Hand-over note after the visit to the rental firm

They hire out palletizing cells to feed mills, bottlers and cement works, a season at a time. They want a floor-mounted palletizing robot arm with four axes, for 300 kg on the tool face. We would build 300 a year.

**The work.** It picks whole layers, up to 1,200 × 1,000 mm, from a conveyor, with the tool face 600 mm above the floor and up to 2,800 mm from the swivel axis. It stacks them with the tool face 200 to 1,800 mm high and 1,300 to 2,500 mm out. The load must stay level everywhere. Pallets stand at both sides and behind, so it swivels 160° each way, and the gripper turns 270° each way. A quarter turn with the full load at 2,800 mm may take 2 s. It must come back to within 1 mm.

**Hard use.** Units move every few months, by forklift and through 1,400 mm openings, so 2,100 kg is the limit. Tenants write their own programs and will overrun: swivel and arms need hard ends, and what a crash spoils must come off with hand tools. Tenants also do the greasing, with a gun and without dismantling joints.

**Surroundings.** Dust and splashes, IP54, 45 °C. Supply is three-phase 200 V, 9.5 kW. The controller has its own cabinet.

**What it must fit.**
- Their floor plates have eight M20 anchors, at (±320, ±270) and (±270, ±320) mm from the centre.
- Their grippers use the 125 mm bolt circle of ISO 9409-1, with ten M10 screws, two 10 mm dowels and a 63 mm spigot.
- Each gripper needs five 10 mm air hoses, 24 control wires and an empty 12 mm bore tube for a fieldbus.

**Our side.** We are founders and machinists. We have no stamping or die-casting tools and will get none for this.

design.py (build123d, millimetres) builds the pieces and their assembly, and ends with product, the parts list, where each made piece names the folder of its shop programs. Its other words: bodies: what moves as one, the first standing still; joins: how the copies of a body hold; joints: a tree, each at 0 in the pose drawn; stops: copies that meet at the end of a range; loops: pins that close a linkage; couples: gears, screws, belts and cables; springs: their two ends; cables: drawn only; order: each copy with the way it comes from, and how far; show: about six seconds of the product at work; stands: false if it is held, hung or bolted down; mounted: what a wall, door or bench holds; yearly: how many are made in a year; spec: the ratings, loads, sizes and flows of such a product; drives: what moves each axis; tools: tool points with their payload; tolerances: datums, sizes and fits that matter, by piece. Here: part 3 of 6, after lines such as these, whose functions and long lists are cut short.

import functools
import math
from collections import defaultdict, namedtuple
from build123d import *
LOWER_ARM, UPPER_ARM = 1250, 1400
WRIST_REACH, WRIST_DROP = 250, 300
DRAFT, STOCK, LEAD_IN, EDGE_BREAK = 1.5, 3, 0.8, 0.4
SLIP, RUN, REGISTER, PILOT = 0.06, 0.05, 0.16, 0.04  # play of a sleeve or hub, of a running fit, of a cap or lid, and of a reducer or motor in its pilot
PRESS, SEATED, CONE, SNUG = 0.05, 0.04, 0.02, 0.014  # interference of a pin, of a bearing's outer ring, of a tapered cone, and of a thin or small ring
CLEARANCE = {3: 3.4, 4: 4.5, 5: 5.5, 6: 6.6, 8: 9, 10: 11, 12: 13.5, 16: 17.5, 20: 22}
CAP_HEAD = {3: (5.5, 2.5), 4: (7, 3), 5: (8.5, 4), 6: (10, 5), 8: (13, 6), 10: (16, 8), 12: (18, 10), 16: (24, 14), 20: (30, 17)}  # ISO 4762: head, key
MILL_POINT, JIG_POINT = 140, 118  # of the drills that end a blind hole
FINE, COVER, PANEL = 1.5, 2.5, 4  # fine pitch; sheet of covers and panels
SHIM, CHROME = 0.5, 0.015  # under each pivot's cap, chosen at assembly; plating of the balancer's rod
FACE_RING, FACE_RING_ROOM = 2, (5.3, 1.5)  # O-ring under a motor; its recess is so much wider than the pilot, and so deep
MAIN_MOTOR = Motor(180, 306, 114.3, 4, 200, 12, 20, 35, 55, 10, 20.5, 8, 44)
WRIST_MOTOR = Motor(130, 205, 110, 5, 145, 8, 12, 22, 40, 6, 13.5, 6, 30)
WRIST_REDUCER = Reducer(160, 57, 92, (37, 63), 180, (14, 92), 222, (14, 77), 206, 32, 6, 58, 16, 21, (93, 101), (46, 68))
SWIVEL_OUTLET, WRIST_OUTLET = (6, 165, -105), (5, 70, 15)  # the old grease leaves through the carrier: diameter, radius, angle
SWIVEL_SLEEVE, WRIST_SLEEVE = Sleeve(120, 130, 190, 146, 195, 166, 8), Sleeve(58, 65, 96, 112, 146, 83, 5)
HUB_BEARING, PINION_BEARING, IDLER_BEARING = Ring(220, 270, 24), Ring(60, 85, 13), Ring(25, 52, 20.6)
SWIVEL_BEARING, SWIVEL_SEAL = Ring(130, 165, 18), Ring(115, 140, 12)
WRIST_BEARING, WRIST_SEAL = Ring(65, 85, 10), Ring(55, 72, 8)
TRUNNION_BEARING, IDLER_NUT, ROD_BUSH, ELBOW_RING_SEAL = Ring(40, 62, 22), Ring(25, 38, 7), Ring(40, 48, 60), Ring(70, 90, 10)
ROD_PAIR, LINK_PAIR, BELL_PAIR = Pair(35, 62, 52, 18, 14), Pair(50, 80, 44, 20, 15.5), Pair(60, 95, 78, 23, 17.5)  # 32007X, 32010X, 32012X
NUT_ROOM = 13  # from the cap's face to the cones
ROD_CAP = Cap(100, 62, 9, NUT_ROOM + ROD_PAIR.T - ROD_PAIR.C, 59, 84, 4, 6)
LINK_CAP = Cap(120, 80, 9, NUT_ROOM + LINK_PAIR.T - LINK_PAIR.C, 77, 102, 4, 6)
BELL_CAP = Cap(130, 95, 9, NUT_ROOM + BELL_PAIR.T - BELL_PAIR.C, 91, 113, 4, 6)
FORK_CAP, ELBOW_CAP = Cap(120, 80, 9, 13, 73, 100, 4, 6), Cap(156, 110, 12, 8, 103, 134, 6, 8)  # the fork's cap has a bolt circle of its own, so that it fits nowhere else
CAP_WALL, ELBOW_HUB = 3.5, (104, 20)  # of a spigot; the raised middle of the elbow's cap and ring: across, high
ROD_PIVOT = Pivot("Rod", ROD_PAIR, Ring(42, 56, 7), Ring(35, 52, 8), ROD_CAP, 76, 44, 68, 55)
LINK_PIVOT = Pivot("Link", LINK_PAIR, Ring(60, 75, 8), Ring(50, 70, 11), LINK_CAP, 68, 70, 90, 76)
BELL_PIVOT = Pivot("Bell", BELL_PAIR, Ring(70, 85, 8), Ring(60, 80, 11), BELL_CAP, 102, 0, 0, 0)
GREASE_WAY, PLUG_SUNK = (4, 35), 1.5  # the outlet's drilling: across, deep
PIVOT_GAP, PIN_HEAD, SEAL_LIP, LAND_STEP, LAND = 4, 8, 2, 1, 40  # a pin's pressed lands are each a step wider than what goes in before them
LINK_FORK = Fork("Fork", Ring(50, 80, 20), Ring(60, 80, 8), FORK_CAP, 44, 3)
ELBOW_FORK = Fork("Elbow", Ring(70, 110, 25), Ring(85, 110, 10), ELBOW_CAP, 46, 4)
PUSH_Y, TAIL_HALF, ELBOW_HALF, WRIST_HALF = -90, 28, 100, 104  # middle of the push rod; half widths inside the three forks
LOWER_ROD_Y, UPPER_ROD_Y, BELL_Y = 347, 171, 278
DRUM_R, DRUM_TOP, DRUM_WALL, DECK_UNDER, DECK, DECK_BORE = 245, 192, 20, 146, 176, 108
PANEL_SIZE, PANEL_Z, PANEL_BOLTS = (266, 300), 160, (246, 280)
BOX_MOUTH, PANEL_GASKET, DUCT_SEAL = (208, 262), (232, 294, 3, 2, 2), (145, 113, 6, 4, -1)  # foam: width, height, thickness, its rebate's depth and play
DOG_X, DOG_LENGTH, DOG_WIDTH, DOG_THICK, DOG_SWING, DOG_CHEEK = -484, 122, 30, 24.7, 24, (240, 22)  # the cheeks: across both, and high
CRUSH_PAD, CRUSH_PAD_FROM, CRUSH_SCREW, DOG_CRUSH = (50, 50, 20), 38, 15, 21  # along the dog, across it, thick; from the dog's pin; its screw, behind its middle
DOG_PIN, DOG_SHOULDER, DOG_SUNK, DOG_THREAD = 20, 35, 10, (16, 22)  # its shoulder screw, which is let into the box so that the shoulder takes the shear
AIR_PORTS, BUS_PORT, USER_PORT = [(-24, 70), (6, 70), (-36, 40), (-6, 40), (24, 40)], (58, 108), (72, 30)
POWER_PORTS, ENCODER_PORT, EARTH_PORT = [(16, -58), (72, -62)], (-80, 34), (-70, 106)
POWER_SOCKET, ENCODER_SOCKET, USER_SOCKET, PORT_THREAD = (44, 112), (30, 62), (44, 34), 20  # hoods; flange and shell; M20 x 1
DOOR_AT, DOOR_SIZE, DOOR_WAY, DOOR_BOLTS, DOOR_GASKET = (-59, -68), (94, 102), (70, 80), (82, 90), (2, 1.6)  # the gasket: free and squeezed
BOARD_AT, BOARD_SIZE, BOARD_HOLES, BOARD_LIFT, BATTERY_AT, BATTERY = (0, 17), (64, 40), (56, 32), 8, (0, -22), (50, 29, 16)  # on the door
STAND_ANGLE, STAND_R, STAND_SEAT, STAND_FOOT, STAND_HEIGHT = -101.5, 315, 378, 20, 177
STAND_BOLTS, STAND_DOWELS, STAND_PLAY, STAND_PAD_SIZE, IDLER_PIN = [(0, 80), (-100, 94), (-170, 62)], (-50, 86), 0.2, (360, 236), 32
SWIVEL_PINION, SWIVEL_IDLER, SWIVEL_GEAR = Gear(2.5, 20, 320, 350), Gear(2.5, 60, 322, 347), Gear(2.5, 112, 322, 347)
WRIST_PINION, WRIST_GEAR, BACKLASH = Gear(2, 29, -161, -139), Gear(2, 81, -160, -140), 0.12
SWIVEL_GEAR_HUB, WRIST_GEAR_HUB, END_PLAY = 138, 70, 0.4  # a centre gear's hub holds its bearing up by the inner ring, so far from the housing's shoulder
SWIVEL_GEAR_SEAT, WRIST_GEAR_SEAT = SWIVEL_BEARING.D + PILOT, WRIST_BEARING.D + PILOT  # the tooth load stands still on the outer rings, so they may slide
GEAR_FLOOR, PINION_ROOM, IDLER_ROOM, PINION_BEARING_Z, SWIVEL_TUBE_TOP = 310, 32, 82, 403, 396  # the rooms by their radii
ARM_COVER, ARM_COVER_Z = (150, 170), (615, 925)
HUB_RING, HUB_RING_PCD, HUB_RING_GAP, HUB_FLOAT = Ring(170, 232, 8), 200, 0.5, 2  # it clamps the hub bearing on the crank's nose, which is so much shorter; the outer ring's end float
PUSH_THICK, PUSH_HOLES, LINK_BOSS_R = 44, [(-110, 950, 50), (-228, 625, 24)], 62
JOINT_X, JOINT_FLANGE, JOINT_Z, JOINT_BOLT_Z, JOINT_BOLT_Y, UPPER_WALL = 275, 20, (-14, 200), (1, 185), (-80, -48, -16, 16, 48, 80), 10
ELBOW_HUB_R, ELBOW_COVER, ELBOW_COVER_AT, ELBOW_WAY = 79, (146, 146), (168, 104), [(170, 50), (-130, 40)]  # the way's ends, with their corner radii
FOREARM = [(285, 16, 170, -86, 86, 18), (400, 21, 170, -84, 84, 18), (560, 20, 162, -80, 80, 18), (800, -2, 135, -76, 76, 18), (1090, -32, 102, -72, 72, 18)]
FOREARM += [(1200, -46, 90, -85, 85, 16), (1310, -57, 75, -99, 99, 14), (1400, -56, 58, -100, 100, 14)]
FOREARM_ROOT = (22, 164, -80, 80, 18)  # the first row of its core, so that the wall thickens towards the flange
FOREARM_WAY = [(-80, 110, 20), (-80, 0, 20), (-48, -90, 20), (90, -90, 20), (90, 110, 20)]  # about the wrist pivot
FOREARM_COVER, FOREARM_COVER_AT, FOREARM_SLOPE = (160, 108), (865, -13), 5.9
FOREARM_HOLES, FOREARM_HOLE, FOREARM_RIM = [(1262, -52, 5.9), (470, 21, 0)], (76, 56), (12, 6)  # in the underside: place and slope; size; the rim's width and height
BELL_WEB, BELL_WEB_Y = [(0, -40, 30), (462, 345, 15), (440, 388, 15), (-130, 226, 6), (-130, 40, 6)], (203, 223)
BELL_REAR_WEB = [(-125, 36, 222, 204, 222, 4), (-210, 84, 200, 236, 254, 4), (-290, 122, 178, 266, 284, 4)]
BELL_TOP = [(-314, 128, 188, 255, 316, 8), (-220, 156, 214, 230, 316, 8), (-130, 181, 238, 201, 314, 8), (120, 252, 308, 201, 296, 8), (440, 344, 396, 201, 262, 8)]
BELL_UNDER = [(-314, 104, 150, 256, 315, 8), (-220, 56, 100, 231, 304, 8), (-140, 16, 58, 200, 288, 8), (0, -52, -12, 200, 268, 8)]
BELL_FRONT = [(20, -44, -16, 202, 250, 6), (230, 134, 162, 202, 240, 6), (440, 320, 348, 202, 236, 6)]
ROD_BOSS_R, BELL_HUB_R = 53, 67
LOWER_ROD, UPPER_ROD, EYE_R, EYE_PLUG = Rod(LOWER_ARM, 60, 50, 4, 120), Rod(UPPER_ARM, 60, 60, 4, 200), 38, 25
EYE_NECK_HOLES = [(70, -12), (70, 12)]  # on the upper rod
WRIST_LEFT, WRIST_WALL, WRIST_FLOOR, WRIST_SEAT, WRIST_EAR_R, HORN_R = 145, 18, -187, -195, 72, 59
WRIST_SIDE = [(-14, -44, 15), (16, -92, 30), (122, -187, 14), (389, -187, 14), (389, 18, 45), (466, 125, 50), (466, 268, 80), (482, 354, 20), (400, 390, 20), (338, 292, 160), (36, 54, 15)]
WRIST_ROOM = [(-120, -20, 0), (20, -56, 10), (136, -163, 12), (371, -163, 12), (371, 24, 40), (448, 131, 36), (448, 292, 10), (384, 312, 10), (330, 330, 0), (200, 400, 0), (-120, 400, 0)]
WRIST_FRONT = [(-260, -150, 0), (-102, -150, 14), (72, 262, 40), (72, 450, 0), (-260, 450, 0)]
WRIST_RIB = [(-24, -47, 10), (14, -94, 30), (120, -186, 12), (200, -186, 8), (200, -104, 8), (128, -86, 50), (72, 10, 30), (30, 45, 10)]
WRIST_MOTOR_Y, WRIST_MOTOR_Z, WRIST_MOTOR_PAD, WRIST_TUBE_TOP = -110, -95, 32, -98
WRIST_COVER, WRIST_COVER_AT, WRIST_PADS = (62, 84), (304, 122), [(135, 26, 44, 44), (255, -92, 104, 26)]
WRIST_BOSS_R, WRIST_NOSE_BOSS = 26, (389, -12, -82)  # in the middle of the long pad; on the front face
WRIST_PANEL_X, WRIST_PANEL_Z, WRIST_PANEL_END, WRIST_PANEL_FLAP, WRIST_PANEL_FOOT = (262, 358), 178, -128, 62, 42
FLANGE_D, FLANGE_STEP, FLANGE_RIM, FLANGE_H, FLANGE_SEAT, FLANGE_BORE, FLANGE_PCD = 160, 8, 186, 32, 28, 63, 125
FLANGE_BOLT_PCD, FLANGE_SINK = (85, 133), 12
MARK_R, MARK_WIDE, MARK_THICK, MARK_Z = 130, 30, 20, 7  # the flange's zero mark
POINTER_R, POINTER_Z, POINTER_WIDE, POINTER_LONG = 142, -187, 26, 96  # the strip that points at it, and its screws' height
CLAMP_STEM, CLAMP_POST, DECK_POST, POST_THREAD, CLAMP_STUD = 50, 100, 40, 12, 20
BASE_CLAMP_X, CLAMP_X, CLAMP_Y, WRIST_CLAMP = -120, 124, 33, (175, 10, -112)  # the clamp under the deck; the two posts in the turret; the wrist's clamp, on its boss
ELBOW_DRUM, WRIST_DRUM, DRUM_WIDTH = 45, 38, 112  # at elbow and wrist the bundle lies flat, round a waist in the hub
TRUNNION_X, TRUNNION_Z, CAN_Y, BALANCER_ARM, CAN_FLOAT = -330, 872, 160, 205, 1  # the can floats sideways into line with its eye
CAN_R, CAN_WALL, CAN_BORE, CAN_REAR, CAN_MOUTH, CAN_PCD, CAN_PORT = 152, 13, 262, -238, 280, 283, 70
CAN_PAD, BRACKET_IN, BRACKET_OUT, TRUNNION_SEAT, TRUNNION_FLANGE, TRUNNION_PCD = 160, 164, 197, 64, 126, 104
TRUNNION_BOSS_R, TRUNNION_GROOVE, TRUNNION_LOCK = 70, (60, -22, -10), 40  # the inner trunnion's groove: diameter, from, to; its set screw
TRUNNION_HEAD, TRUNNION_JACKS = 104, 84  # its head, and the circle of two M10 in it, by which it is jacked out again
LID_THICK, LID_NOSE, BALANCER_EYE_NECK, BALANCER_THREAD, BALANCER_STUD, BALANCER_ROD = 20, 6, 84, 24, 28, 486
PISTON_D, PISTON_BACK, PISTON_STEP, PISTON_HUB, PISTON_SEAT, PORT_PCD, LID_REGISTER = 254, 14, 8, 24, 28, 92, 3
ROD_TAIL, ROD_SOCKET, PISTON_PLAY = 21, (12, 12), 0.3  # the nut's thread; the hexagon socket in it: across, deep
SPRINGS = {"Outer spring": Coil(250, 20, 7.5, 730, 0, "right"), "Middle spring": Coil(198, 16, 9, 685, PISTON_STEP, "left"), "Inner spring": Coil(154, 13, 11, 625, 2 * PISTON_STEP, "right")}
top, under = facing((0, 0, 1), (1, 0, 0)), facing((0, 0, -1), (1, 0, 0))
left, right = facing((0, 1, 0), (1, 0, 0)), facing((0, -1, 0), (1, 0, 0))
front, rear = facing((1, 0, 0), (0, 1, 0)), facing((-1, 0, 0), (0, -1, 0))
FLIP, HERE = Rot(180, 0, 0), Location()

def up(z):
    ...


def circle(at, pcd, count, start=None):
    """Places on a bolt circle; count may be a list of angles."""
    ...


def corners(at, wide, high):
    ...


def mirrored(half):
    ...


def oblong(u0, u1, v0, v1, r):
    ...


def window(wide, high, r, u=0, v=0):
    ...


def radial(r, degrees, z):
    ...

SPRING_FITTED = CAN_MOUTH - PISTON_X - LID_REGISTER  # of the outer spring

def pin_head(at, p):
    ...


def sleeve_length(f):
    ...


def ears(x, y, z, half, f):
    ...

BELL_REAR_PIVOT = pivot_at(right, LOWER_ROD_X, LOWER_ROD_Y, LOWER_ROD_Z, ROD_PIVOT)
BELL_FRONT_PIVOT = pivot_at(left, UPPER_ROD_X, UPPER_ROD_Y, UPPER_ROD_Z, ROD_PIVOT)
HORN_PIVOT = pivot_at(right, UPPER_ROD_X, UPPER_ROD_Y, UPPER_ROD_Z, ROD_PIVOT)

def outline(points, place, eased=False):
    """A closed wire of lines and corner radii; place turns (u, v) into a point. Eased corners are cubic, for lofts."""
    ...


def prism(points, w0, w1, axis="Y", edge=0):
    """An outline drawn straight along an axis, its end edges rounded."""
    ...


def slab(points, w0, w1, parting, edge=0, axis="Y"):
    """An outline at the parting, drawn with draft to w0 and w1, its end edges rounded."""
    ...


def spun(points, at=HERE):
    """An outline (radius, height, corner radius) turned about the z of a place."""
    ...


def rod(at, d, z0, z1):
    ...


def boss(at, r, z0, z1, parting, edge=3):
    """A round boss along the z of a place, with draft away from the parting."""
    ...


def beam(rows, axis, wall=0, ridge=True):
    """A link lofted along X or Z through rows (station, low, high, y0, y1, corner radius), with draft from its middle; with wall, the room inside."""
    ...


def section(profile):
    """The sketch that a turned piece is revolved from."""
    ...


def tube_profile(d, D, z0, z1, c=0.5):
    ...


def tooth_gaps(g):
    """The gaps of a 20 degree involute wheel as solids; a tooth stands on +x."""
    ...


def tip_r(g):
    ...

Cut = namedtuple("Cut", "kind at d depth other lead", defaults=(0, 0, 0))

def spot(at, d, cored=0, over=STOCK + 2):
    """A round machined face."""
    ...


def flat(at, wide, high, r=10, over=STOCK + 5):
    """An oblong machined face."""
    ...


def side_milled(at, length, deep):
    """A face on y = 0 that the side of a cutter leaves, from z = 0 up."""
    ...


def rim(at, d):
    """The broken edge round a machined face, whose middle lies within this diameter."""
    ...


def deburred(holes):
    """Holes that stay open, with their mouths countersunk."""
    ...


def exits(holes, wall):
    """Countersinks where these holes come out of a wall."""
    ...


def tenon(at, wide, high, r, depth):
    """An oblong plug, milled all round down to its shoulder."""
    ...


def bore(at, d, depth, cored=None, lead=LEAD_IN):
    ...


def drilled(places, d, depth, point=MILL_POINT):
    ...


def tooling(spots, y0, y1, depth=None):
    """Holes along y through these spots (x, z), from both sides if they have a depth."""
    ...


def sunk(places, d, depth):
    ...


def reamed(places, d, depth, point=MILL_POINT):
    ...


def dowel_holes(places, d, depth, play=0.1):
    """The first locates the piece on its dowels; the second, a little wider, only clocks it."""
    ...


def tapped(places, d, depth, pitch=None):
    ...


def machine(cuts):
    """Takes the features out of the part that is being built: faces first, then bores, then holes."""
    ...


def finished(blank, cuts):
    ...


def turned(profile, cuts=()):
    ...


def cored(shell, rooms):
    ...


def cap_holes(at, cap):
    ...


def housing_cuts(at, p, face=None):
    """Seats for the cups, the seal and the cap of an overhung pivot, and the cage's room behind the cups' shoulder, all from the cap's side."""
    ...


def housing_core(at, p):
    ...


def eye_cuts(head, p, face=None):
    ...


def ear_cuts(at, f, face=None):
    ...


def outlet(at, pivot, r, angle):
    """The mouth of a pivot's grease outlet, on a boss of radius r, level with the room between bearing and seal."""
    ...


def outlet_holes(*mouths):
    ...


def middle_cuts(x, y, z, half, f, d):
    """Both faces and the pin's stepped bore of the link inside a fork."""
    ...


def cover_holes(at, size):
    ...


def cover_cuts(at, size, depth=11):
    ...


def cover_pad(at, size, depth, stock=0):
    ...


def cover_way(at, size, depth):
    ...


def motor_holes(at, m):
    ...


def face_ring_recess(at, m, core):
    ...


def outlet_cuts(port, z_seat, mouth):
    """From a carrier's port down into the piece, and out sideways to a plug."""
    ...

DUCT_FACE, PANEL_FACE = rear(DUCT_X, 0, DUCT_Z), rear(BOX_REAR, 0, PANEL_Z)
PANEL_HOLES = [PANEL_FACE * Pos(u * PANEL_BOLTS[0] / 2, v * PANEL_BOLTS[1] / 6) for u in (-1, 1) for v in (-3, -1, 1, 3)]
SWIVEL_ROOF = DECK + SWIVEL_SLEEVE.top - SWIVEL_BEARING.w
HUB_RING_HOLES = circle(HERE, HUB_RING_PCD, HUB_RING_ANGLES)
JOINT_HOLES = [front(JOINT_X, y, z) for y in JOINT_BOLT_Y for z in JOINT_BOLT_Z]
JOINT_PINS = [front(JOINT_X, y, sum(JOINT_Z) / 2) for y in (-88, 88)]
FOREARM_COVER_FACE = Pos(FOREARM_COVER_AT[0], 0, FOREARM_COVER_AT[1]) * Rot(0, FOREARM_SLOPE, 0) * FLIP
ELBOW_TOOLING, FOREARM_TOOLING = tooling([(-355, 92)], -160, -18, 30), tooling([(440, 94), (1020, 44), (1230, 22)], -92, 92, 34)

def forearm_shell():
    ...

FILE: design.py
@functools.cache
def forearm_rooms():
    with BuildPart() as room:
        add(beam([(JOINT_X - STOCK - 2, *FOREARM_ROOT), *FOREARM[1:-1], (UPPER_ARM - 48, -56, 63, -99, 99, 14)], "X", UPPER_WALL, False))
        add(cover_pad(FOREARM_COVER_FACE, FOREARM_COVER, 20), mode=Mode.SUBTRACT)
    way = Pos(UPPER_ARM, 0) * (prism(FOREARM_WAY, -DRUM_WIDTH / 2, DRUM_WIDTH / 2, "Y", 12) - rod(left(0, 0, 0), 2 * WRIST_DRUM, -110, 110))
    holes = [prism(window(*FOREARM_HOLE, 27, x, 0), z - 23, z + 27, "Z") for x, z, _ in FOREARM_HOLES]
    flare = Solid.make_loft([outline(window(*(size + 2 * h for size in FOREARM_HOLE), 27 + h), lambda x, y: Vector(x, y, h)) for h in (-2, UPPER_WALL + 4)], ruled=True)
    holes += [Pos(x, 0, z) * Rot(0, slope, 0) * flare for x, z, slope in FOREARM_HOLES]  # inside, so that the rims are no thicker than the wall
    return [room.part, way, *holes, cover_way(FOREARM_COVER_FACE, FOREARM_COVER, 30), rod(left(UPPER_ARM, 0, 0), LINK_FORK.bearing.d - 2 * STOCK, -110, 110)]


def forearm_cuts():
    faces = [c for way in (1, -1) for c in side_milled(Location(Plane((JOINT_X, -way, sum(JOINT_Z) / 2), (0, 0, -way), (0, way, 0))), 250, ELBOW_HALF + 3)]
    cuts = middle_cuts(UPPER_ARM, 0, 0, WRIST_HALF, LINK_FORK, 2 * LINK_BOSS_R + 8) + faces + dowel_holes([at * FLIP for at in JOINT_PINS], 10, 13)
    cuts += drilled([at * FLIP for at in JOINT_HOLES], CLEARANCE[12], JOINT_FLANGE + 1)
    return cuts + cover_cuts(FOREARM_COVER_FACE, FOREARM_COVER)


def make_forearm():
    return finished(cored(forearm_shell(), forearm_rooms()), forearm_cuts() + FOREARM_TOOLING)


# ================================================================ bell crank and levelling rods
BELL_HUB = left(0, BELL_Y, 0)
BELL_TOOLING, BELL_LIFTING = deburred(tooling([(-80, 130), (300, 268)], *BELL_WEB_Y)), deburred(drilled([left(232, BELL_WEB_Y[1], 226)], 20, 22))
BELL_EXITS = exits(BELL_TOOLING + BELL_LIFTING, BELL_WEB_Y[1] - BELL_WEB_Y[0])
BELL_HOUSINGS = [(BELL_HUB, BELL_PIVOT, BELL_HUB_R), (BELL_FRONT_PIVOT, ROD_PIVOT, ROD_BOSS_R), (BELL_REAR_PIVOT, ROD_PIVOT, ROD_BOSS_R)]
BELL_OUTLETS = [outlet(at, p, r + 1, angle) for (at, p, r), angle in zip(BELL_HOUSINGS, (45, 0, 180))]


@functools.cache
def bell_crank_shell():
    with BuildPart() as shell:
        add(prism(BELL_WEB, *BELL_WEB_Y, "Y", 4))
        for rib in (BELL_REAR_WEB, BELL_TOP, BELL_UNDER, BELL_FRONT):
            add(beam(rib, "X", ridge=False))
        add(rod(BELL_REAR_PIVOT, 2 * ROD_BOSS_R + 20, -2, 30), mode=Mode.SUBTRACT)  # room for the chamfer mill
        add([boss(at, r + 1, -p.housing - STOCK * (at is BELL_REAR_PIVOT), STOCK, -p.housing / 2) for at, p, r in BELL_HOUSINGS])
    return shell.part


def bell_crank_rooms():
    return [housing_core(at, p) for at, p, r in BELL_HOUSINGS]


def bell_crank_cuts():
    back = BELL_REAR_PIVOT * up(-ROD_PIVOT.housing) * FLIP
    cuts = [c for at, p, r in BELL_HOUSINGS for c in housing_cuts(at, p)] + spot(back, 2 * ROD_BOSS_R + 6, ROD_PIVOT.seal.D - 2 * STOCK)
    cuts += rim(BELL_HUB, 2 * BELL_HUB_R) + rim([BELL_FRONT_PIVOT, BELL_REAR_PIVOT, back], 2 * ROD_BOSS_R)
    return cuts + outlet_holes(*BELL_OUTLETS) + BELL_LIFTING


def make_bell_crank():
    return finished(cored(bell_crank_shell(), bell_crank_rooms()), bell_crank_cuts() + BELL_TOOLING + BELL_EXITS)


EYE_HEAD = left(0, ROD_PIVOT.eye / 2, 0)


@functools.cache
def rod_eye_shell(r):
    half, deep = ROD_PIVOT.eye / 2, r.deep / 2
    with BuildPart() as shell:
        add(boss(left(0, 0, 0), EYE_R, -half, half + STOCK, 0, 2))
        add(slab(oblong(0, r.neck - 6, 4 - deep, deep - 4, 6), 1 - half, half - 1, 0, 3))
        add(slab([(r.neck - 60, 5 - deep, 6), (r.neck - 14, -deep, 40), (r.neck + EYE_PLUG, -deep, 7), (r.neck + EYE_PLUG, deep, 7), (r.neck - 14, deep, 40), (r.neck - 60, deep - 5, 6)], -r.wide / 2, r.wide / 2, 0, 5))
    return shell.part


def rod_eye_rooms():
    return [rod(EYE_HEAD, ROD_PIVOT.seal.d - 2 * STOCK, -ROD_PIVOT.eye - 2, STOCK + 2)]


def rod_eye_cuts(r):
    plug = tenon(front(r.neck + EYE_PLUG, 0, 0), r.wide - 2 * r.wall - 0.4, r.deep - 2 * r.wall - 0.4, r.wall + 2, EYE_PLUG)
    neck_holes = tapped([left(x, ROD_PIVOT.eye / 2 - 1, z) for x, z in EYE_NECK_HOLES if r is UPPER_ROD], 6, 10)
    return plug + eye_cuts(EYE_HEAD, ROD_PIVOT, 2 * EYE_R + 4) + neck_holes


def make_lower_rod_eye():
    return finished(cored(rod_eye_shell(LOWER_ROD), rod_eye_rooms()), rod_eye_cuts(LOWER_ROD))


def make_upper_rod_eye():
    return finished(cored(rod_eye_shell(UPPER_ROD), rod_eye_rooms()), rod_eye_cuts(UPPER_ROD))


def rod_tube(r):
    with BuildPart() as tube:
        with BuildSketch(Plane.YZ.offset(r.neck)):
            RectangleRounded(r.wide, r.deep, 2 * r.wall)
            RectangleRounded(r.wide - 2 * r.wall, r.deep - 2 * r.wall, r.wall, mode=Mode.SUBTRACT)
        extrude(amount=r.length - 2 * r.neck)
    return tube.part


def make_lower_rod_tube():
    return rod_tube(LOWER_ROD)


def make_upper_rod_tube():
    return rod_tube(UPPER_ROD)


# ================================================================ wrist
WRIST_EARS = ears(0, 0, 0, WRIST_HALF, LINK_FORK)
WRIST_OUTLETS = [*(outlet(at, LINK_FORK, WRIST_EAR_R, 180) for at in WRIST_EARS), outlet(HORN_PIVOT, ROD_PIVOT, HORN_R, 120)]
WRIST_MOTOR_FACE = Pos(WRIST_REACH, WRIST_MOTOR_Y, WRIST_MOTOR_Z)
WRIST_ROOF = FLANGE_SEAT - WRIST_DROP + WRIST_SLEEVE.top - WRIST_BEARING.w
WRIST_COVER_FACE = left(WRIST_COVER_AT[0], WRIST_LEFT + 1, WRIST_COVER_AT[1])
WRIST_PANEL_SEAT = right(sum(WRIST_PANEL_X) / 2 + 16, WRIST_LEFT - WRIST_WALL - 2, WRIST_PANEL_Z + WRIST_PANEL_FOOT - 12)
WRIST_PANEL_HOLES = [WRIST_PANEL_SEAT * Pos(u, 0) for u in (-20, 20)]
WRIST_PORTS = [Pos(WRIST_REACH + u, 42, WRIST_ROOF + 16) for u in (-52, 52)]
WRIST_CLAMP_FOOT, POINTER_SEAT = top(*WRIST_CLAMP), rear(WRIST_REACH - POINTER_R, 0, POINTER_Z)
POINTER_HOLES = [POINTER_SEAT * Pos(u, 0) for u in (-7, 7)]


@functools.cache
def wrist_housing_shell():
    axis, half = Pos(WRIST_REACH, 0), WRIST_MOTOR.square / 2 + 2
    with BuildPart() as shell:
        add(prism(WRIST_SIDE, -WRIST_LEFT + 3, WRIST_LEFT, "Y", 10))
        add(prism(WRIST_ROOM, -200, WRIST_LEFT - WRIST_WALL), mode=Mode.SUBTRACT)
        add(prism(WRIST_FRONT, 180, 520, "X"), mode=Mode.SUBTRACT)
        add(prism([(400, -88), (318, -150), (400, -150)], -200, -100, "Z"), mode=Mode.SUBTRACT)
        add(rod(left(0, 0, 0), 2 * LINK_BOSS_R + 16, -WRIST_HALF - LINK_FORK.gap - 1, WRIST_HALF + LINK_FORK.gap + 1), mode=Mode.SUBTRACT)
        add(prism(WRIST_RIB, -WRIST_LEFT, -WRIST_LEFT + 24, "Y", 6))
        add([boss(at, WRIST_EAR_R, -LINK_FORK.ear, STOCK, -20) for at in WRIST_EARS])
        add(boss(HORN_PIVOT, HORN_R, -ROD_PIVOT.housing - 0.5, STOCK, -38))
        dome = [(0, WRIST_SEAT - STOCK), (114, WRIST_SEAT - STOCK), (116, -160), (104, -156, 6), (100, WRIST_ROOF + 16, 14), (54, WRIST_ROOF + 16, 3), (50, WRIST_ROOF + 28, 3), (0, WRIST_ROOF + 28)]
        add(spun(dome, axis))
        add(WRIST_MOTOR_FACE * prism(window(2 * half, 2 * half, 16), -WRIST_MOTOR_PAD, STOCK, "Z", 3))
        add(boss(WRIST_MOTOR_FACE * FLIP, half - 2, 10, WRIST_MOTOR_Z - WRIST_FLOOR - 2, 10, 12))
        add(axis * prism(oblong(-POINTER_R, -110, -POINTER_WIDE / 2 - 5, POINTER_WIDE / 2 + 5, 5), WRIST_SEAT + 2, WRIST_FLOOR + 14, "Z", 2))  # the zero pointer's lug
        add(cover_pad(WRIST_COVER_FACE, WRIST_COVER, 6))
        add(WRIST_PANEL_SEAT * prism(window(70, 26, 8), -6, STOCK, "Z"))
        add([left(x, WRIST_LEFT, z) * prism(window(w, h, 12), -4, 4, "Z", 2) for x, z, w, h in WRIST_PADS])
        add([boss(left(WRIST_PADS[1][0], WRIST_LEFT, WRIST_PADS[1][1]), WRIST_BOSS_R, -4, 5, -4, 2), boss(front(*WRIST_NOSE_BOSS), 15, -4, 5, -4, 2)])
        add(boss(WRIST_CLAMP_FOOT, 12, -12, 0, -12, 2))
    return shell.part

def wrist_housing_rooms():
    w, top_of_case = WRIST_REDUCER, FLANGE_SEAT - WRIST_DROP + WRIST_REDUCER.case[1] + 1
    chamber = [(0, WRIST_SEAT - 5), (w.pilot / 2 - STOCK, WRIST_SEAT - 5), (w.pilot / 2 - STOCK, WRIST_ROOF, 3), (WRIST_SEAL.D / 2 - STOCK, WRIST_ROOF), (WRIST_SEAL.D / 2 - STOCK, WRIST_ROOF + 30), (0, WRIST_ROOF + 30)]
    pinion = [(0, WRIST_PINION.low - 4), (45, WRIST_PINION.low - 4, 6), (45, WRIST_MOTOR_Z + 5), (0, WRIST_MOTOR_Z + 5)]
    rooms = [spun(chamber, Pos(WRIST_REACH, 0)), spun(pinion, Pos(WRIST_REACH, WRIST_MOTOR_Y))]  # gear rooms
    return rooms + [rod(left(0, 0, 0), LINK_FORK.bearing.D - 2 * STOCK, -160, 160), housing_core(HORN_PIVOT, ROD_PIVOT), cover_way(WRIST_COVER_FACE, WRIST_COVER, 24)]


def wrist_housing_cuts():
    w, seat, roof = WRIST_REDUCER, under(WRIST_REACH, 0, WRIST_SEAT), under(WRIST_REACH, 0, WRIST_ROOF)
    cuts = spot(seat, 236, w.pilot - 2 * STOCK) + bore(seat, w.pilot + PILOT, w.case[1] - w.flange_z[1] + 1) + tapped(circle(seat, w.pcd, w.count), w.bolt, 14)
    cuts += bore(roof, WRIST_GEAR_SEAT, WRIST_BEARING.w, WRIST_SEAL.D - 2 * STOCK) + bore(roof, WRIST_SEAL.D, 29, lead=0)
    cuts += flat(WRIST_MOTOR_FACE, 142, 142, 10, STOCK + 1) + face_ring_recess(WRIST_MOTOR_FACE, WRIST_MOTOR, 90) + bore(WRIST_MOTOR_FACE * up(-FACE_RING_ROOM[1]), WRIST_MOTOR.pilot + PILOT, 5.5, 90)
    cuts += tapped(motor_holes(WRIST_MOTOR_FACE, WRIST_MOTOR), 8, 21) + tapped(WRIST_PORTS, 10, 19, 1) + tapped([WRIST_CLAMP_FOOT, front(*WRIST_NOSE_BOSS) * up(5)], 8, CLAMP_STUD / 2 + 3)
    cuts += [c for at in WRIST_EARS for c in ear_cuts(at, LINK_FORK, 2 * WRIST_EAR_R + 4)] + housing_cuts(HORN_PIVOT, ROD_PIVOT, 2 * HORN_R + 4) + cover_cuts(WRIST_COVER_FACE, WRIST_COVER, WRIST_WALL + 4)
    cuts += rim(seat, w.flange) + rim(WRIST_MOTOR_FACE, WRIST_MOTOR.square) + rim(HORN_PIVOT, 2 * HORN_R)
    cuts += tapped([left(x + u * (w / 2 - 11), WRIST_LEFT + 4, z) for x, z, w, h in WRIST_PADS for u in (-1, 1)], 6, 13)  # for the user's valves
    return cuts + flat(WRIST_PANEL_SEAT, 80, 36, 10) + tapped(WRIST_PANEL_HOLES, 6, 13) + outlet_holes(*WRIST_OUTLETS) + tapped(POINTER_HOLES, 4, 10)


def make_wrist_housing():
    return finished(cored(wrist_housing_shell(), wrist_housing_rooms()), wrist_housing_cuts())


# ================================================================ spring balancer
CAN_AXIS = front(0, 0, 0)
CAN_SOCKETS = [side(0, 0, 0) * up(CAN_PAD) for side in (left, right)]
CAN_PORT_FACE = rear(CAN_REAR - 4, 0, 0)


@functools.cache
def balancer_can_shell():
    skin = [(0, CAN_REAR - 4), (56, CAN_REAR - 4), (60, CAN_REAR), (CAN_R, CAN_REAR + 6, 36), (CAN_R, CAN_MOUTH + STOCK), (0, CAN_MOUTH + STOCK)]
    with BuildPart() as shell:
        add(spun(skin, CAN_AXIS))
        add([boss(at, 46, -24, STOCK, -24, 2) for at in CAN_SOCKETS])
    return shell.part


@functools.cache
def balancer_can_rooms():
    r = CAN_R - CAN_WALL
    inside = [(0, CAN_REAR - 10), (CAN_PORT / 2, CAN_REAR - 10), (CAN_PORT / 2, CAN_REAR + 14), (r, CAN_REAR + 16, 26), (r, -60, 20), (CAN_BORE / 2, -36, 20), (CAN_BORE / 2, 36, 20), (r, 60, 20)]
    inside += [(r, CAN_MOUTH - 60, 20), (CAN_BORE / 2 - STOCK, CAN_MOUTH - 36, 10), (CAN_BORE / 2 - STOCK, CAN_MOUTH + 5), (0, CAN_MOUTH + 5)]
    return [spun(inside, CAN_AXIS)]


def balancer_can_cuts():
    mouth = CAN_AXIS * up(CAN_MOUTH)
    cuts = spot(mouth, 2 * CAN_R + 8, CAN_BORE - 2 * STOCK) + bore(mouth, CAN_BORE, 46) + tapped(circle(mouth, CAN_PCD, 12), 10, 23)
    cuts += [c for at in CAN_SOCKETS for c in spot(at, 96) + bore(at, TRUNNION_BEARING.D - SNUG, TRUNNION_BEARING.w, 0) + bore(at, TRUNNION_BEARING.D - 6, TRUNNION_BEARING.w + CAN_FLOAT + 0.5, 0, 0)]
    return cuts + tapped(circle(CAN_PORT_FACE, PORT_PCD, 4), 6, 20) + tapped(circle(CAN_PORT_FACE, PORT_PCD, 2), 10, 22)  # two jacking screws push the piston off the floor


def make_balancer_can():
    return finished(cored(balancer_can_shell(), balancer_can_rooms()), balancer_can_cuts())


LID_HOLES = circle(up(LID_THICK), CAN_PCD, 12)
LID_INSIDE = LID_THICK + LID_NOSE - ROD_BUSH.w


@functools.cache
def balancer_lid_shell():
    """About the can's axis; it is seated at z = 0."""
    low = -LID_REGISTER - STOCK
    inside = [(49, low - 3 * PISTON_STEP), (67, low - 3 * PISTON_STEP), (108, low - PISTON_STEP), (CAN_BORE / 2 + STOCK, low), (CAN_BORE / 2 + STOCK + 1, -STOCK)]
    skin = [(0, LID_INSIDE), (47, LID_INSIDE, 3), *inside, (CAN_R, -STOCK), (CAN_R - 0.8, LID_THICK + 2, 3), (52, LID_THICK + 2, 3), (46, LID_THICK + LID_NOSE + STOCK), (0, LID_THICK + LID_NOSE + STOCK)]
    return spun(skin)


def balancer_lid_rooms():
    return [rod(HERE, ROD_BUSH.D - 2 * STOCK, LID_INSIDE - 2, LID_THICK + LID_NOSE + STOCK + 2)]


def spring_pilot(c):
    return c.outer / 2 - c.wire - 1


def balancer_lid_cuts():
    nose, steps = up(LID_THICK + LID_NOSE), [CAN_BORE - REGISTER, *(2 * spring_pilot(c) for c in SPRINGS.values()), 100]
    cuts = [Cut("spigot", up(LID_INSIDE) * FLIP, d, -LID_INSIDE - z, round(d) + 60, 0) for z, d in zip([0, *(LID_REGISTER + k * PISTON_STEP for k in range(4))], steps)]
    cuts += spot(nose, 100, ROD_BUSH.D - 2 * STOCK) + bore(nose, ROD_BUSH.D - SEATED, ROD_BUSH.w + 1)
    return cuts + sunk([at * up(2) for at in LID_HOLES], 18, 2) + drilled(LID_HOLES, CLEARANCE[10], LID_THICK + STOCK + 1)


def make_balancer_lid():
    return finished(cored(balancer_lid_shell(), balancer_lid_rooms()), balancer_lid_cuts())


BALANCER_EYE_CAP, BALANCER_EYE_FOOT = left(0, LINK_PIVOT.housing / 2, 0), rear(-BALANCER_EYE_NECK, 0, 0)
BALANCER_OUTLET = outlet(BALANCER_EYE_CAP, LINK_PIVOT, LINK_BOSS_R, 90)


@functools.cache
def balancer_eye_shell():
    with BuildPart() as shell:
        add(boss(BALANCER_EYE_CAP, LINK_BOSS_R, -LINK_PIVOT.housing, STOCK, -LINK_PIVOT.housing / 2))
        add(slab(oblong(-BALANCER_EYE_NECK - STOCK, -45, -27, 27, 5), -26, 26, 0, 3))
    return shell.part


def balancer_eye_rooms():
    return [housing_core(BALANCER_EYE_CAP, LINK_PIVOT)]


def balancer_eye_cuts():
    return housing_cuts(BALANCER_EYE_CAP, LINK_PIVOT) + outlet_holes(BALANCER_OUTLET) + flat(BALANCER_EYE_FOOT, 70, 70) + tapped([BALANCER_EYE_FOOT], BALANCER_THREAD, BALANCER_STUD + 3, FINE)


def make_balancer_eye():
    return finished(cored(balancer_eye_shell(), balancer_eye_rooms()), balancer_eye_cuts())


TRUNNION_TIP, TRUNNION_TOP = CAN_PAD + 1 - BRACKET_OUT - TRUNNION_BEARING.w, 16


def trunnion_journal(seat):
    shoulder, r = CAN_PAD - BRACKET_OUT, (TRUNNION_BEARING.d + SNUG) / 2
    return [(0, TRUNNION_TIP), (r, TRUNNION_TIP, 1), (r, shoulder), (r + 2.5, shoulder), (r + 3.5, shoulder + CAN_FLOAT), (seat / 2, shoulder + CAN_FLOAT, 1)]


def trunnion_profile():
    seat = TRUNNION_SEAT - PILOT
    return [*trunnion_journal(seat), (seat / 2, 0), (TRUNNION_FLANGE / 2, 0, 0.5), (TRUNNION_FLANGE / 2, 10, 1.5), (32, 10), (30, TRUNNION_TOP), (0, TRUNNION_TOP)]


def inner_trunnion_profile(grooved=True):
    """The crank hides it from a driver, so it is pressed in, and locked from above."""
    r, (d, z0, z1) = (TRUNNION_SEAT + PRESS) / 2, TRUNNION_GROOVE
    return [*trunnion_journal(2 * r), *[(r, z0), *neck(d, z0, z1, r)] * grooved, (r, 0), (TRUNNION_HEAD / 2, 0, 0.5), (TRUNNION_HEAD / 2, PIN_HEAD, 1.5), (0, PIN_HEAD)]


def grease_way(top_z):
    return drilled([up(TRUNNION_TIP) * FLIP], 8, top_z - TRUNNION_TIP - 12) + tapped([up(top_z)], 6, 15)


def trunnion_cuts():
    return drilled(circle(up(10), TRUNNION_PCD, 6), CLEARANCE[8], 11) + grease_way(TRUNNION_TOP)


def make_trunnion():
    return turned(trunnion_profile(), trunnion_cuts())


def inner_trunnion_cuts():
    return grease_way(PIN_HEAD) + tapped(circle(up(PIN_HEAD), TRUNNION_JACKS, 2, 0), 10, PIN_HEAD + 3)


def make_inner_trunnion():
    return turned(inner_trunnion_profile(), inner_trunnion_cuts())


ROD_RELIEF, ROD_GROUND = (21.6, BALANCER_ROD, BALANCER_ROD + 4), ROD_BUSH.d - RUN - 2 * CHROME


def neck(d, z0, z1, r):
    return [(d / 2, z0), (d / 2, z1), (r, z1)]


ROD_NUT_SEAT = -PISTON_BACK - PISTON_HUB - PISTON_PLAY  # the nut stops on a shoulder, so the rod turns freely in the piston
ROD_END, TAIL_RELIEF = ROD_NUT_SEAT - ROD_TAIL, (ROD_RELIEF[0], ROD_NUT_SEAT - 4, ROD_NUT_SEAT)


def balancer_rod_profile(relieved=True):
    r, end, seat = ROD_GROUND / 2, BALANCER_THREAD / 2, PISTON_SEAT / 2 - 0.1
    tail = [(end, TAIL_RELIEF[1]), *neck(*TAIL_RELIEF, seat)] if relieved else [(end, ROD_NUT_SEAT), (seat, ROD_NUT_SEAT)]
    relief = neck(*ROD_RELIEF, end) if relieved else [(end, BALANCER_ROD)]
    return [(0, ROD_END), (end, ROD_END, 1.5), *tail, (seat, 0), (r, 0, 1), (r, BALANCER_ROD, 1), *relief, (end, BALANCER_ROD + BALANCER_STUD, 1.5), (0, BALANCER_ROD + BALANCER_STUD)]


def make_balancer_rod():
    across, deep = ROD_SOCKET
    with BuildPart() as piece:
        revolve(section(balancer_rod_profile()), Axis.Z)
        add([rod(up(ROD_END), across - 0.2, 0, deep + 3), hexagon(across, ROD_END, ROD_END + deep)], mode=Mode.SUBTRACT)
    return piece.part


def balancer_piston_profile():
    hole = PISTON_SEAT / 2
    steps = [corner for c in SPRINGS.values() for corner in ((spring_pilot(c), c.seat), (spring_pilot(c), c.seat + PISTON_STEP, 1.5))]
    return [(hole, -PISTON_BACK, 0.5), (PISTON_D / 2, -PISTON_BACK, 1.5), (PISTON_D / 2, 0, 1), *steps, (hole, PISTON_HUB, 0.5)]


def make_balancer_piston():
    return turned(balancer_piston_profile())


def coil(c):
    with BuildPart() as spring:
        with BuildSketch():
            Circle(c.outer / 2)
            Circle(c.outer / 2 - c.wire, mode=Mode.SUBTRACT)
        extrude(amount=SPRING_FITTED - 2 * c.seat)
    return spring.part


def make_outer_spring():
    return coil(SPRINGS["Outer spring"])


def make_middle_spring():
    return coil(SPRINGS["Middle spring"])


def make_inner_spring():
    return coil(SPRINGS["Inner spring"])


# ================================================================ pins, sleeves and caps
def cap_top(cap):
    return ELBOW_HUB[1] if cap is ELBOW_CAP else cap.thick


def cap_rim(cap):
    """A cap's profile from the inside of its spigot round to the top."""
    seat, inside, tip = (cap.bore - REGISTER) / 2, cap.bore / 2 - CAP_WALL, SHIM - cap.spigot
    relief = [(inside, 5 - NUT_ROOM), (cap.abutment / 2, 3 - NUT_ROOM)] if cap.abutment / 2 > inside else []
    hub = [(ELBOW_HUB[0] / 2, cap.thick), (ELBOW_HUB[0] / 2, ELBOW_HUB[1], 1.5)] if cap is ELBOW_CAP else []
    return [(inside, 3), *relief, (cap.abutment / 2, tip), (seat, tip, 0.3), (seat, 0), (cap.d / 2, 0, 0.5), (cap.d / 2, cap.thick, 1.5), *hub]


def cap_profile(cap):
    return [(0, 3), *cap_rim(cap), (0, cap_top(cap))]


def cap_cuts(cap, nipple=True):
    holes = cap_holes(up(cap.thick), cap)
    return sunk(holes, CAP_HEAD[cap.bolt][0] + 1, 3) + drilled(holes, CLEARANCE[cap.bolt], cap.thick + 1) + tapped([up(cap_top(cap))] * nipple, 6, cap_top(cap) - 1)


def make_rod_cap():
    return turned(cap_profile(ROD_CAP), cap_cuts(ROD_CAP))


def make_link_cap():
    return turned(cap_profile(LINK_CAP), cap_cuts(LINK_CAP))


def make_fork_cap():
    return turned(cap_profile(FORK_CAP), cap_cuts(FORK_CAP))


def make_bell_cap():
    return turned(cap_profile(BELL_CAP), cap_cuts(BELL_CAP))


def make_elbow_cap():
    return turned(cap_profile(ELBOW_CAP), cap_cuts(ELBOW_CAP))


RING_LIP, RING_NIPPLE = ELBOW_HUB[1] - SEAL_LIP, radial(ELBOW_CAP.d / 2, 120, ELBOW_CAP.thick / 2)


def elbow_ring_profile():
    """The left cap of the elbow, which the shaft passes in a seal. The seal goes in from the grease's side, up to a lip."""
    s, ((inside, _), *outside) = ELBOW_RING_SEAL, cap_rim(ELBOW_CAP)
    return [(s.D / 2, -2, LEAD_IN), (inside, -2), *outside, (s.d / 2 + 3, ELBOW_HUB[1]), (s.d / 2 + 3, RING_LIP), (s.D / 2, RING_LIP)]


def elbow_ring_cuts():
    return cap_cuts(ELBOW_CAP, False) + drilled([RING_NIPPLE], *GREASE_WAY, JIG_POINT) + tapped([RING_NIPPLE], 6, 8)


def make_elbow_ring():
    return turned(elbow_ring_profile(), elbow_ring_cuts())


def journal_profile(p, z=0):
    """The seat of a pivot's bearings, and the nut's thread, which ends at the cap's face."""
    r, seat, under_nut = p.pair.d / 2, (p.pair.d + CONE) / 2, z - NUT_ROOM - 5
    return [(seat, z - NUT_ROOM - p.pair.w), (seat, under_nut - 2), (r, under_nut), (r, z, 1.2), (0, z)]


def pin_profile(p):
    """z = 0 at the cap's face. It is pressed into its eye up to the head, and a taper leads on to the seal's land."""
    head, shoulder, seat, land = -p.housing - PIVOT_GAP - p.eye, -NUT_ROOM - p.pair.w, (p.seal.d + LAND_STEP + PRESS) / 2, (p.seal.d - SLIP) / 2
    shank = [(seat, head), (seat, head + p.eye), (land, head + p.eye + PIVOT_GAP), (land, shoulder, 1)]
    return [(0, head - PIN_HEAD), (p.head / 2, head - PIN_HEAD, 1.5), (p.head / 2, head, 0.5), *shank, *journal_profile(p)]


def pin_cuts(p):
    holes = circle(pin_head(HERE, p) * up(PIN_HEAD), p.head_pcd, 4)
    return drilled(holes, CLEARANCE[6], PIN_HEAD + 1)


def make_rod_pin():
    return turned(pin_profile(ROD_PIVOT), pin_cuts(ROD_PIVOT))


def make_link_pin():
    return turned(pin_profile(LINK_PIVOT), pin_cuts(LINK_PIVOT))


def fork_steps(half, f):
    """Diameter, from and to of a fork pin's ground steps, from the end that goes in first: journal, two lands, the collar that stops it, journal."""
    d, collar = f.bearing.d, half + sleeve_length(f)
    end, step = collar + f.bearing.w, max(half - LAND, 2)
    return [(d + CONE, -end, 1 - half), (d + LAND_STEP + PRESS, 4 - half, step), (d + 2 * LAND_STEP + PRESS, step + 3, half), (f.seal.d, half, collar), (d + CONE, collar, end)]


def stepped(steps):
    """A profile from the axis over these steps; where two don't meet, a taper leads from one to the other."""
    points = [(d / 2, z) for d, *ends in steps for z in ends]
    widest = max(r for r, _ in points)
    return [(0, points[0][1]), (*points[0], 1), *((r, z, 0.5) if r == widest else (r, z) for r, z in points[1:-1]), (*points[-1], 1)]


def fork_pin_profile(half, f):
    profile = stepped(fork_steps(half, f))
    return [*profile, (0, profile[-1][1])]


def puller_hole(half, f):
    return tapped([up(fork_steps(half, f)[-1][2])], 12, 20)


def make_tail_pin():
    return turned(fork_pin_profile(TAIL_HALF, LINK_FORK), puller_hole(TAIL_HALF, LINK_FORK))


def make_wrist_pin():
    return turned(fork_pin_profile(WRIST_HALF, LINK_FORK), puller_hole(WRIST_HALF, LINK_FORK))


ELBOW_STEPS = fork_steps(ELBOW_HALF, ELBOW_FORK)
ELBOW_STEPS += [(BELL_PIVOT.seal.d - SLIP, ELBOW_STEPS[-1][2] + 3, BELL_Y - NUT_ROOM - BELL_PAIR.w)]  # the cone slides over the seals' land


def elbow_shaft_profile():
    return [*stepped(ELBOW_STEPS), *journal_profile(BELL_PIVOT, BELL_Y)]


def make_elbow_shaft():
    return turned(elbow_shaft_profile())


def sleeve_profile(f):
    return tube_profile(f.bearing.d + CONE + SLIP, f.seal.d, 0, sleeve_length(f), LEAD_IN)


def make_fork_sleeve():
    return turned(sleeve_profile(LINK_FORK))


def make_elbow_sleeve():
    return turned(sleeve_profile(ELBOW_FORK))


# ================================================================ gears, cable tubes, tool flange
def keyway(m, z0, z1):
    return prism(oblong(0, m.key_top + 0.3, -m.key / 2, m.key / 2, 0), z0, z1, "Z")


def wheel(profile, g, cuts=(), key=None):
    with BuildPart() as gear:
        revolve(section(profile), Axis.Z)
        machine(cuts)
        add(tooth_gaps(g) + ([key] if key else []), mode=Mode.SUBTRACT)
    return gear.part


SWIVEL_MOTOR_Z = STAND_SEAT + STAND_HEIGHT
SWIVEL_PINION_TOP, SWIVEL_PINION_SEAT, SWIVEL_PINION_SCREW = SWIVEL_MOTOR_Z - 7, SWIVEL_MOTOR_Z - MAIN_MOTOR.shaft_l, 436


HOB_NECK = (42, SWIVEL_PINION.high, SWIVEL_PINION.high + 20)


def swivel_pinion_profile(relieved=True):
    g, b, z, socket, seat = SWIVEL_PINION, PINION_BEARING, PINION_BEARING_Z, (MAIN_MOTOR.shaft + SLIP) / 2, (PINION_BEARING.d + SNUG) / 2
    outside = [(tip_r(g), g.low, 0.8), *[(tip_r(g), g.high), *neck(*HOB_NECK, tip_r(g))] * relieved, (tip_r(g), z - 2), (seat, z - 2, 1), (seat, z + b.w), (33, z + b.w, 0.5), (33, SWIVEL_PINION_TOP, 1)]
    return [(7.5, g.low), *outside, (socket, SWIVEL_PINION_TOP, LEAD_IN), (socket, SWIVEL_PINION_SEAT), (4.5, SWIVEL_PINION_SEAT), (4.5, SWIVEL_PINION_SCREW), (7.5, SWIVEL_PINION_SCREW)]


def make_swivel_pinion():
    return wheel(swivel_pinion_profile(), SWIVEL_PINION, key=keyway(MAIN_MOTOR, SWIVEL_PINION_SEAT + 3, SWIVEL_PINION_TOP + 1))


WRIST_PINION_TOP, WRIST_PINION_SEAT, WRIST_PINION_SCREW = WRIST_MOTOR_Z - 8, WRIST_MOTOR_Z - WRIST_MOTOR.shaft_l, WRIST_PINION.low + 13


def wrist_pinion_profile():
    g, socket = WRIST_PINION, (WRIST_MOTOR.shaft + SLIP) / 2
    outside = [(tip_r(g), g.low, 0.8), (tip_r(g), g.high, 0.8), (20, g.high), (20, WRIST_PINION_TOP, 1)]
    return [(5.5, g.low), *outside, (socket, WRIST_PINION_TOP, LEAD_IN), (socket, WRIST_PINION_SEAT), (3.3, WRIST_PINION_SEAT), (3.3, WRIST_PINION_SCREW), (5.5, WRIST_PINION_SCREW)]


def make_wrist_pinion():
    return wheel(wrist_pinion_profile(), WRIST_PINION, key=keyway(WRIST_MOTOR, WRIST_PINION_SEAT + 3, WRIST_PINION_TOP + 1))


IDLER_BEARING_Z = SWIVEL_IDLER.low + 2


def swivel_idler_profile():
    g, seat, lip, z = SWIVEL_IDLER, (IDLER_BEARING.D - SNUG) / 2, IDLER_BEARING.D / 2 - 3, IDLER_BEARING_Z + IDLER_BEARING.w
    return [(seat, g.low, LEAD_IN), (tip_r(g), g.low, 0.8), (tip_r(g), g.high, 0.8), (lip, g.high, 0.5), (lip, z), (seat, z)]


def make_swivel_idler():
    return wheel(swivel_idler_profile(), SWIVEL_IDLER)


def idler_pin_profile():
    r, seat, low, shoulder = IDLER_BEARING.d / 2, (IDLER_PIN + PRESS) / 2, IDLER_BEARING_Z - IDLER_NUT.w - 2, IDLER_BEARING_Z + IDLER_BEARING.w
    return [(0, low), (r, low, 1.2), (r, IDLER_BEARING_Z + 4), (r + SNUG / 2, IDLER_BEARING_Z + 6), (r + SNUG / 2, shoulder), (seat, shoulder, 0.5), (seat, SWIVEL_IDLER.high + 42, 1), (0, SWIVEL_IDLER.high + 42)]


def make_idler_pin():
    return turned(idler_pin_profile())


def centre_gear_profile(g, s):
    hub, roof = (SWIVEL_GEAR_HUB, SWIVEL_ROOF) if g is SWIVEL_GEAR else (WRIST_GEAR_HUB, WRIST_ROOF)
    r, shoulder = (s.nose + SLIP) / 2, roof - END_PLAY
    return [(r, g.low, LEAD_IN), (tip_r(g), g.low, LEAD_IN), (tip_r(g), g.high, LEAD_IN), (hub / 2, g.high), (hub / 2, shoulder, 0.3), (r, shoulder, 0.3)]


def centre_gear_cuts(g, s):
    holes = circle(up(g.high), s.pcd, 6)
    return sunk(holes, CAP_HEAD[s.bolt][0] + 1.5, s.bolt + 1) + drilled(holes, CLEARANCE[s.bolt], g.high - g.low + 1)


def make_swivel_centre_gear():
    return wheel(centre_gear_profile(SWIVEL_GEAR, SWIVEL_SLEEVE), SWIVEL_GEAR, centre_gear_cuts(SWIVEL_GEAR, SWIVEL_SLEEVE))


def make_wrist_centre_gear():
    return wheel(centre_gear_profile(WRIST_GEAR, WRIST_SLEEVE), WRIST_GEAR, centre_gear_cuts(WRIST_GEAR, WRIST_SLEEVE))


TUBE_COLLAR = 6


def cable_tube_profile(seal, wall, length):
    """Its collar is pressed into the reducer's carrier; z = 0 at the output face."""
    r, collar = seal.d / 2, seal.d / 2 + 5 + PRESS / 2
    return [(r - wall, 0, 1.5), (collar, 0, 0.5), (collar, TUBE_COLLAR, 0.5), (r, TUBE_COLLAR), (r, length, 1), (r - wall, length, 1.5)]


SWIVEL_TUBE = (SWIVEL_SEAL, 5, SWIVEL_TUBE_TOP - DECK)
WRIST_TUBE = (WRIST_SEAL, 4, WRIST_TUBE_TOP + WRIST_DROP - FLANGE_SEAT)


def make_swivel_cable_tube():
    return turned(cable_tube_profile(*SWIVEL_TUBE))


def make_wrist_cable_tube():
    return turned(cable_tube_profile(*WRIST_TUBE))


def flange_bolts(at):
    return circle(at, FLANGE_BOLT_PCD[0], 4, 0) + circle(at, FLANGE_BOLT_PCD[1], 4)


def tool_flange_profile():
    """z = 0 at the tool face."""
    socket = (WRIST_REDUCER.out + PILOT) / 2
    outside = [(FLANGE_D / 2, 0, 1), (FLANGE_D / 2, FLANGE_STEP), (FLANGE_RIM / 2, FLANGE_STEP, 2), (FLANGE_RIM / 2, FLANGE_H, 1)]
    return [(FLANGE_BORE / 2, 0, 1), *outside, (socket, FLANGE_H, LEAD_IN), (socket, FLANGE_SEAT), (26, FLANGE_SEAT, 0.5), (26, 18, 0.5), (FLANGE_BORE / 2, 18)]


MARK_HOLES = [Rot(0, 0, 180) * front(0, y, FLANGE_STEP + 9) for y in (-8, 8)]
WRIST_DRAIN = radial(FLANGE_RIM / 2, WRIST_OUTLET[2], FLANGE_STEP + 11)


def tool_flange_cuts():
    cuts = deburred(tapped(circle(FLIP, FLANGE_PCD, [a for a in range(0, 360, 30) if a % 180]), 10, 16) + reamed(circle(FLIP, FLANGE_PCD, [0, 180]), 10, 8))
    cuts += tapped([at * up(FLANGE_RIM / 2) for at in MARK_HOLES], 5, 11) + outlet_cuts(WRIST_OUTLET, FLANGE_SEAT, WRIST_DRAIN)
    return cuts + deburred(sunk(flange_bolts(FLIP), 17.5, FLANGE_SINK)) + drilled(flange_bolts(FLIP), CLEARANCE[10], FLANGE_SEAT + 1)


def make_tool_flange():
    return turned(tool_flange_profile(), tool_flange_cuts())


# ================================================================ sheet pieces
def spots(places):
    return [(at.position.X, at.position.Y) for at in places]


def plate(shape, thick, holes, windows=()):
    """A flat piece: its outline or diameter, round holes (x, y, d) and windows."""
    with BuildPart() as sheet:
        with BuildSketch():
            if isinstance(shape, list):
                add(Face(outline(shape, Vector)))
            else:
                Circle(shape / 2)
            for x, y, d in holes:
                with Locations((x, y)):
                    Circle(d / 2, mode=Mode.SUBTRACT)
            for way in windows:
                add(Face(outline(way, Vector)), mode=Mode.SUBTRACT)
        extrude(amount=thick)
    return sheet.part


def cover_flat(size, clamp=False):
    return window(*size, 12), COVER, [(x, y, CLEARANCE[6]) for x, y in spots(cover_holes(HERE, size))] + [(0, 0, CLEARANCE[8])] * clamp


def make_arm_cover():
    return plate(*cover_flat(ARM_COVER, True))


def make_elbow_cover():
    return plate(*cover_flat(ELBOW_COVER))


def make_forearm_cover():
    return plate(*cover_flat(FOREARM_COVER, True))


def make_wrist_cover():
    return plate(*cover_flat(WRIST_COVER))


def can_cover_flat():
    return window(110, 110, 54), COVER, [(x, y, CLEARANCE[6]) for x, y in spots(circle(HERE, PORT_PCD, 4))]


def make_can_cover():
    return plate(*can_cover_flat())

def zero_mark_flat():
    half, seat = MARK_WIDE / 2, -FLANGE_RIM / 2
    return [(seat, -half, 1), (seat, half, 1), (-MARK_R, half, 5), (-MARK_R, -half, 5)], MARK_THICK, []


def zero_mark_cuts():
    return drilled([up(-MARK_Z) * at * up(MARK_R) for at in MARK_HOLES], CLEARANCE[5], MARK_R - FLANGE_RIM / 2 + 1)


def make_zero_mark():
    return finished(plate(*zero_mark_flat()), zero_mark_cuts())


def zero_pointer_flat():
    half, holes = POINTER_WIDE / 2, [(x, y, CLEARANCE[4]) for x, y in spots(POINTER_SEAT.inverse() * at for at in POINTER_HOLES)]
    return [(-half, 8, 2), (-half, 14 - POINTER_LONG, 2), (0, -POINTER_LONG, 1), (half, 14 - POINTER_LONG, 2), (half, 8, 2)], COVER, holes


def make_zero_pointer():
    return plate(*zero_pointer_flat())


def stop_dog_flat():
    half = DOG_WIDTH / 2
    return mirrored([(-19, 19, 18), (12, 19, 14), (26, half, 6), (DOG_LENGTH, half, 8)])[::-1], DOG_THICK, []


def stop_dog_cuts():
    return reamed([up(DOG_THICK)], DOG_PIN, DOG_THICK + 2)


def make_stop_dog():
    return finished(plate(*stop_dog_flat()), stop_dog_cuts())


def crush_pad_flat():
    u, v = CRUSH_PAD[0] / 2, CRUSH_PAD[1] / 2
    return oblong(-u, u, -v, v, 3), CRUSH_PAD[2], []


def crush_pad_cuts():
    return drilled([top(0, CRUSH_SCREW, CRUSH_PAD[2])], CLEARANCE[6], CRUSH_PAD[2] + 1)


def make_crush_pad():
    return finished(plate(*crush_pad_flat()), crush_pad_cuts())


def hub_ring_flat():
    return HUB_RING.D, HUB_RING.w, [(0, 0, HUB_RING.d)] + [(x, y, CLEARANCE[8]) for x, y in spots(HUB_RING_HOLES)]


def make_hub_ring():
    return plate(*hub_ring_flat())


SOCKETS = [*((Pos(*at), POWER_SOCKET) for at in POWER_PORTS), (Pos(*ENCODER_PORT), ENCODER_SOCKET)]


def socket_holes(at, hood):
    return corners(at, hood[0] - 10, hood[1] + 10)


def user_holes(at):
    return corners(at, USER_SOCKET[0] - 9, USER_SOCKET[0] - 9)


def battery_holes(at):
    return [at * Pos(u * (BATTERY[0] / 2 + 4.5), 0) for u in (-1, 1)]


def panel_ports(air, bus, user):
    """Holes (x, y, d) for the air unions, the fieldbus gland and the user connector."""
    return [(*at, PORT_THREAD + 0.5) for at in (*air, bus)] + [(*user, USER_SOCKET[1] + 1)]


def user_threads(user):
    return [(*at, 3) for at in spots(user_holes(Pos(*user)))]


def base_panel_threads():
    small = [h for at, hood in SOCKETS for h in socket_holes(at, hood)] + corners(Pos(*DOOR_AT), *DOOR_BOLTS)
    return user_threads(USER_PORT) + [(*at, 4) for at in spots(small)] + [(*EARTH_PORT, 6)]


def base_panel_flat():
    holes = [(x, y, CLEARANCE[6]) for x, y in spots(PANEL_FACE.inverse() * at for at in PANEL_HOLES)] + panel_ports(AIR_PORTS, BUS_PORT, USER_PORT)
    return window(*PANEL_SIZE, 10), PANEL, holes, [window(w - 8, h - 8, 3, *spots([at])[0]) for at, (w, h) in SOCKETS] + [window(*DOOR_WAY, 4, *DOOR_AT)]


def make_base_panel():
    shape, thick, holes, windows = base_panel_flat()
    return plate(shape, thick, holes + base_panel_threads(), windows)


def battery_door_flat():
    return window(*DOOR_SIZE, 6), PANEL, [(x, y, CLEARANCE[4]) for x, y in spots(corners(HERE, *DOOR_BOLTS))]


def battery_door_threads():
    return [(*at, 4) for at in spots(battery_holes(Pos(*BATTERY_AT)))] + [(*at, 3) for at in spots(corners(Pos(*BOARD_AT), *BOARD_HOLES))]


def make_battery_door():
    shape, thick, holes = battery_door_flat()
    return plate(shape, thick, holes + battery_door_threads())


def door_gasket_flat():
    shape, _, holes = battery_door_flat()
    return shape, DOOR_GASKET[0], holes, [window(*DOOR_WAY, 4)]


def make_door_gasket():
    return plate(*door_gasket_flat())


def panel_gasket_flat():
    return window(*PANEL_GASKET[:2], 10), PANEL_GASKET[2], [], [window(*BOX_MOUTH, 14)]


def make_panel_gasket():
    return plate(*panel_gasket_flat())
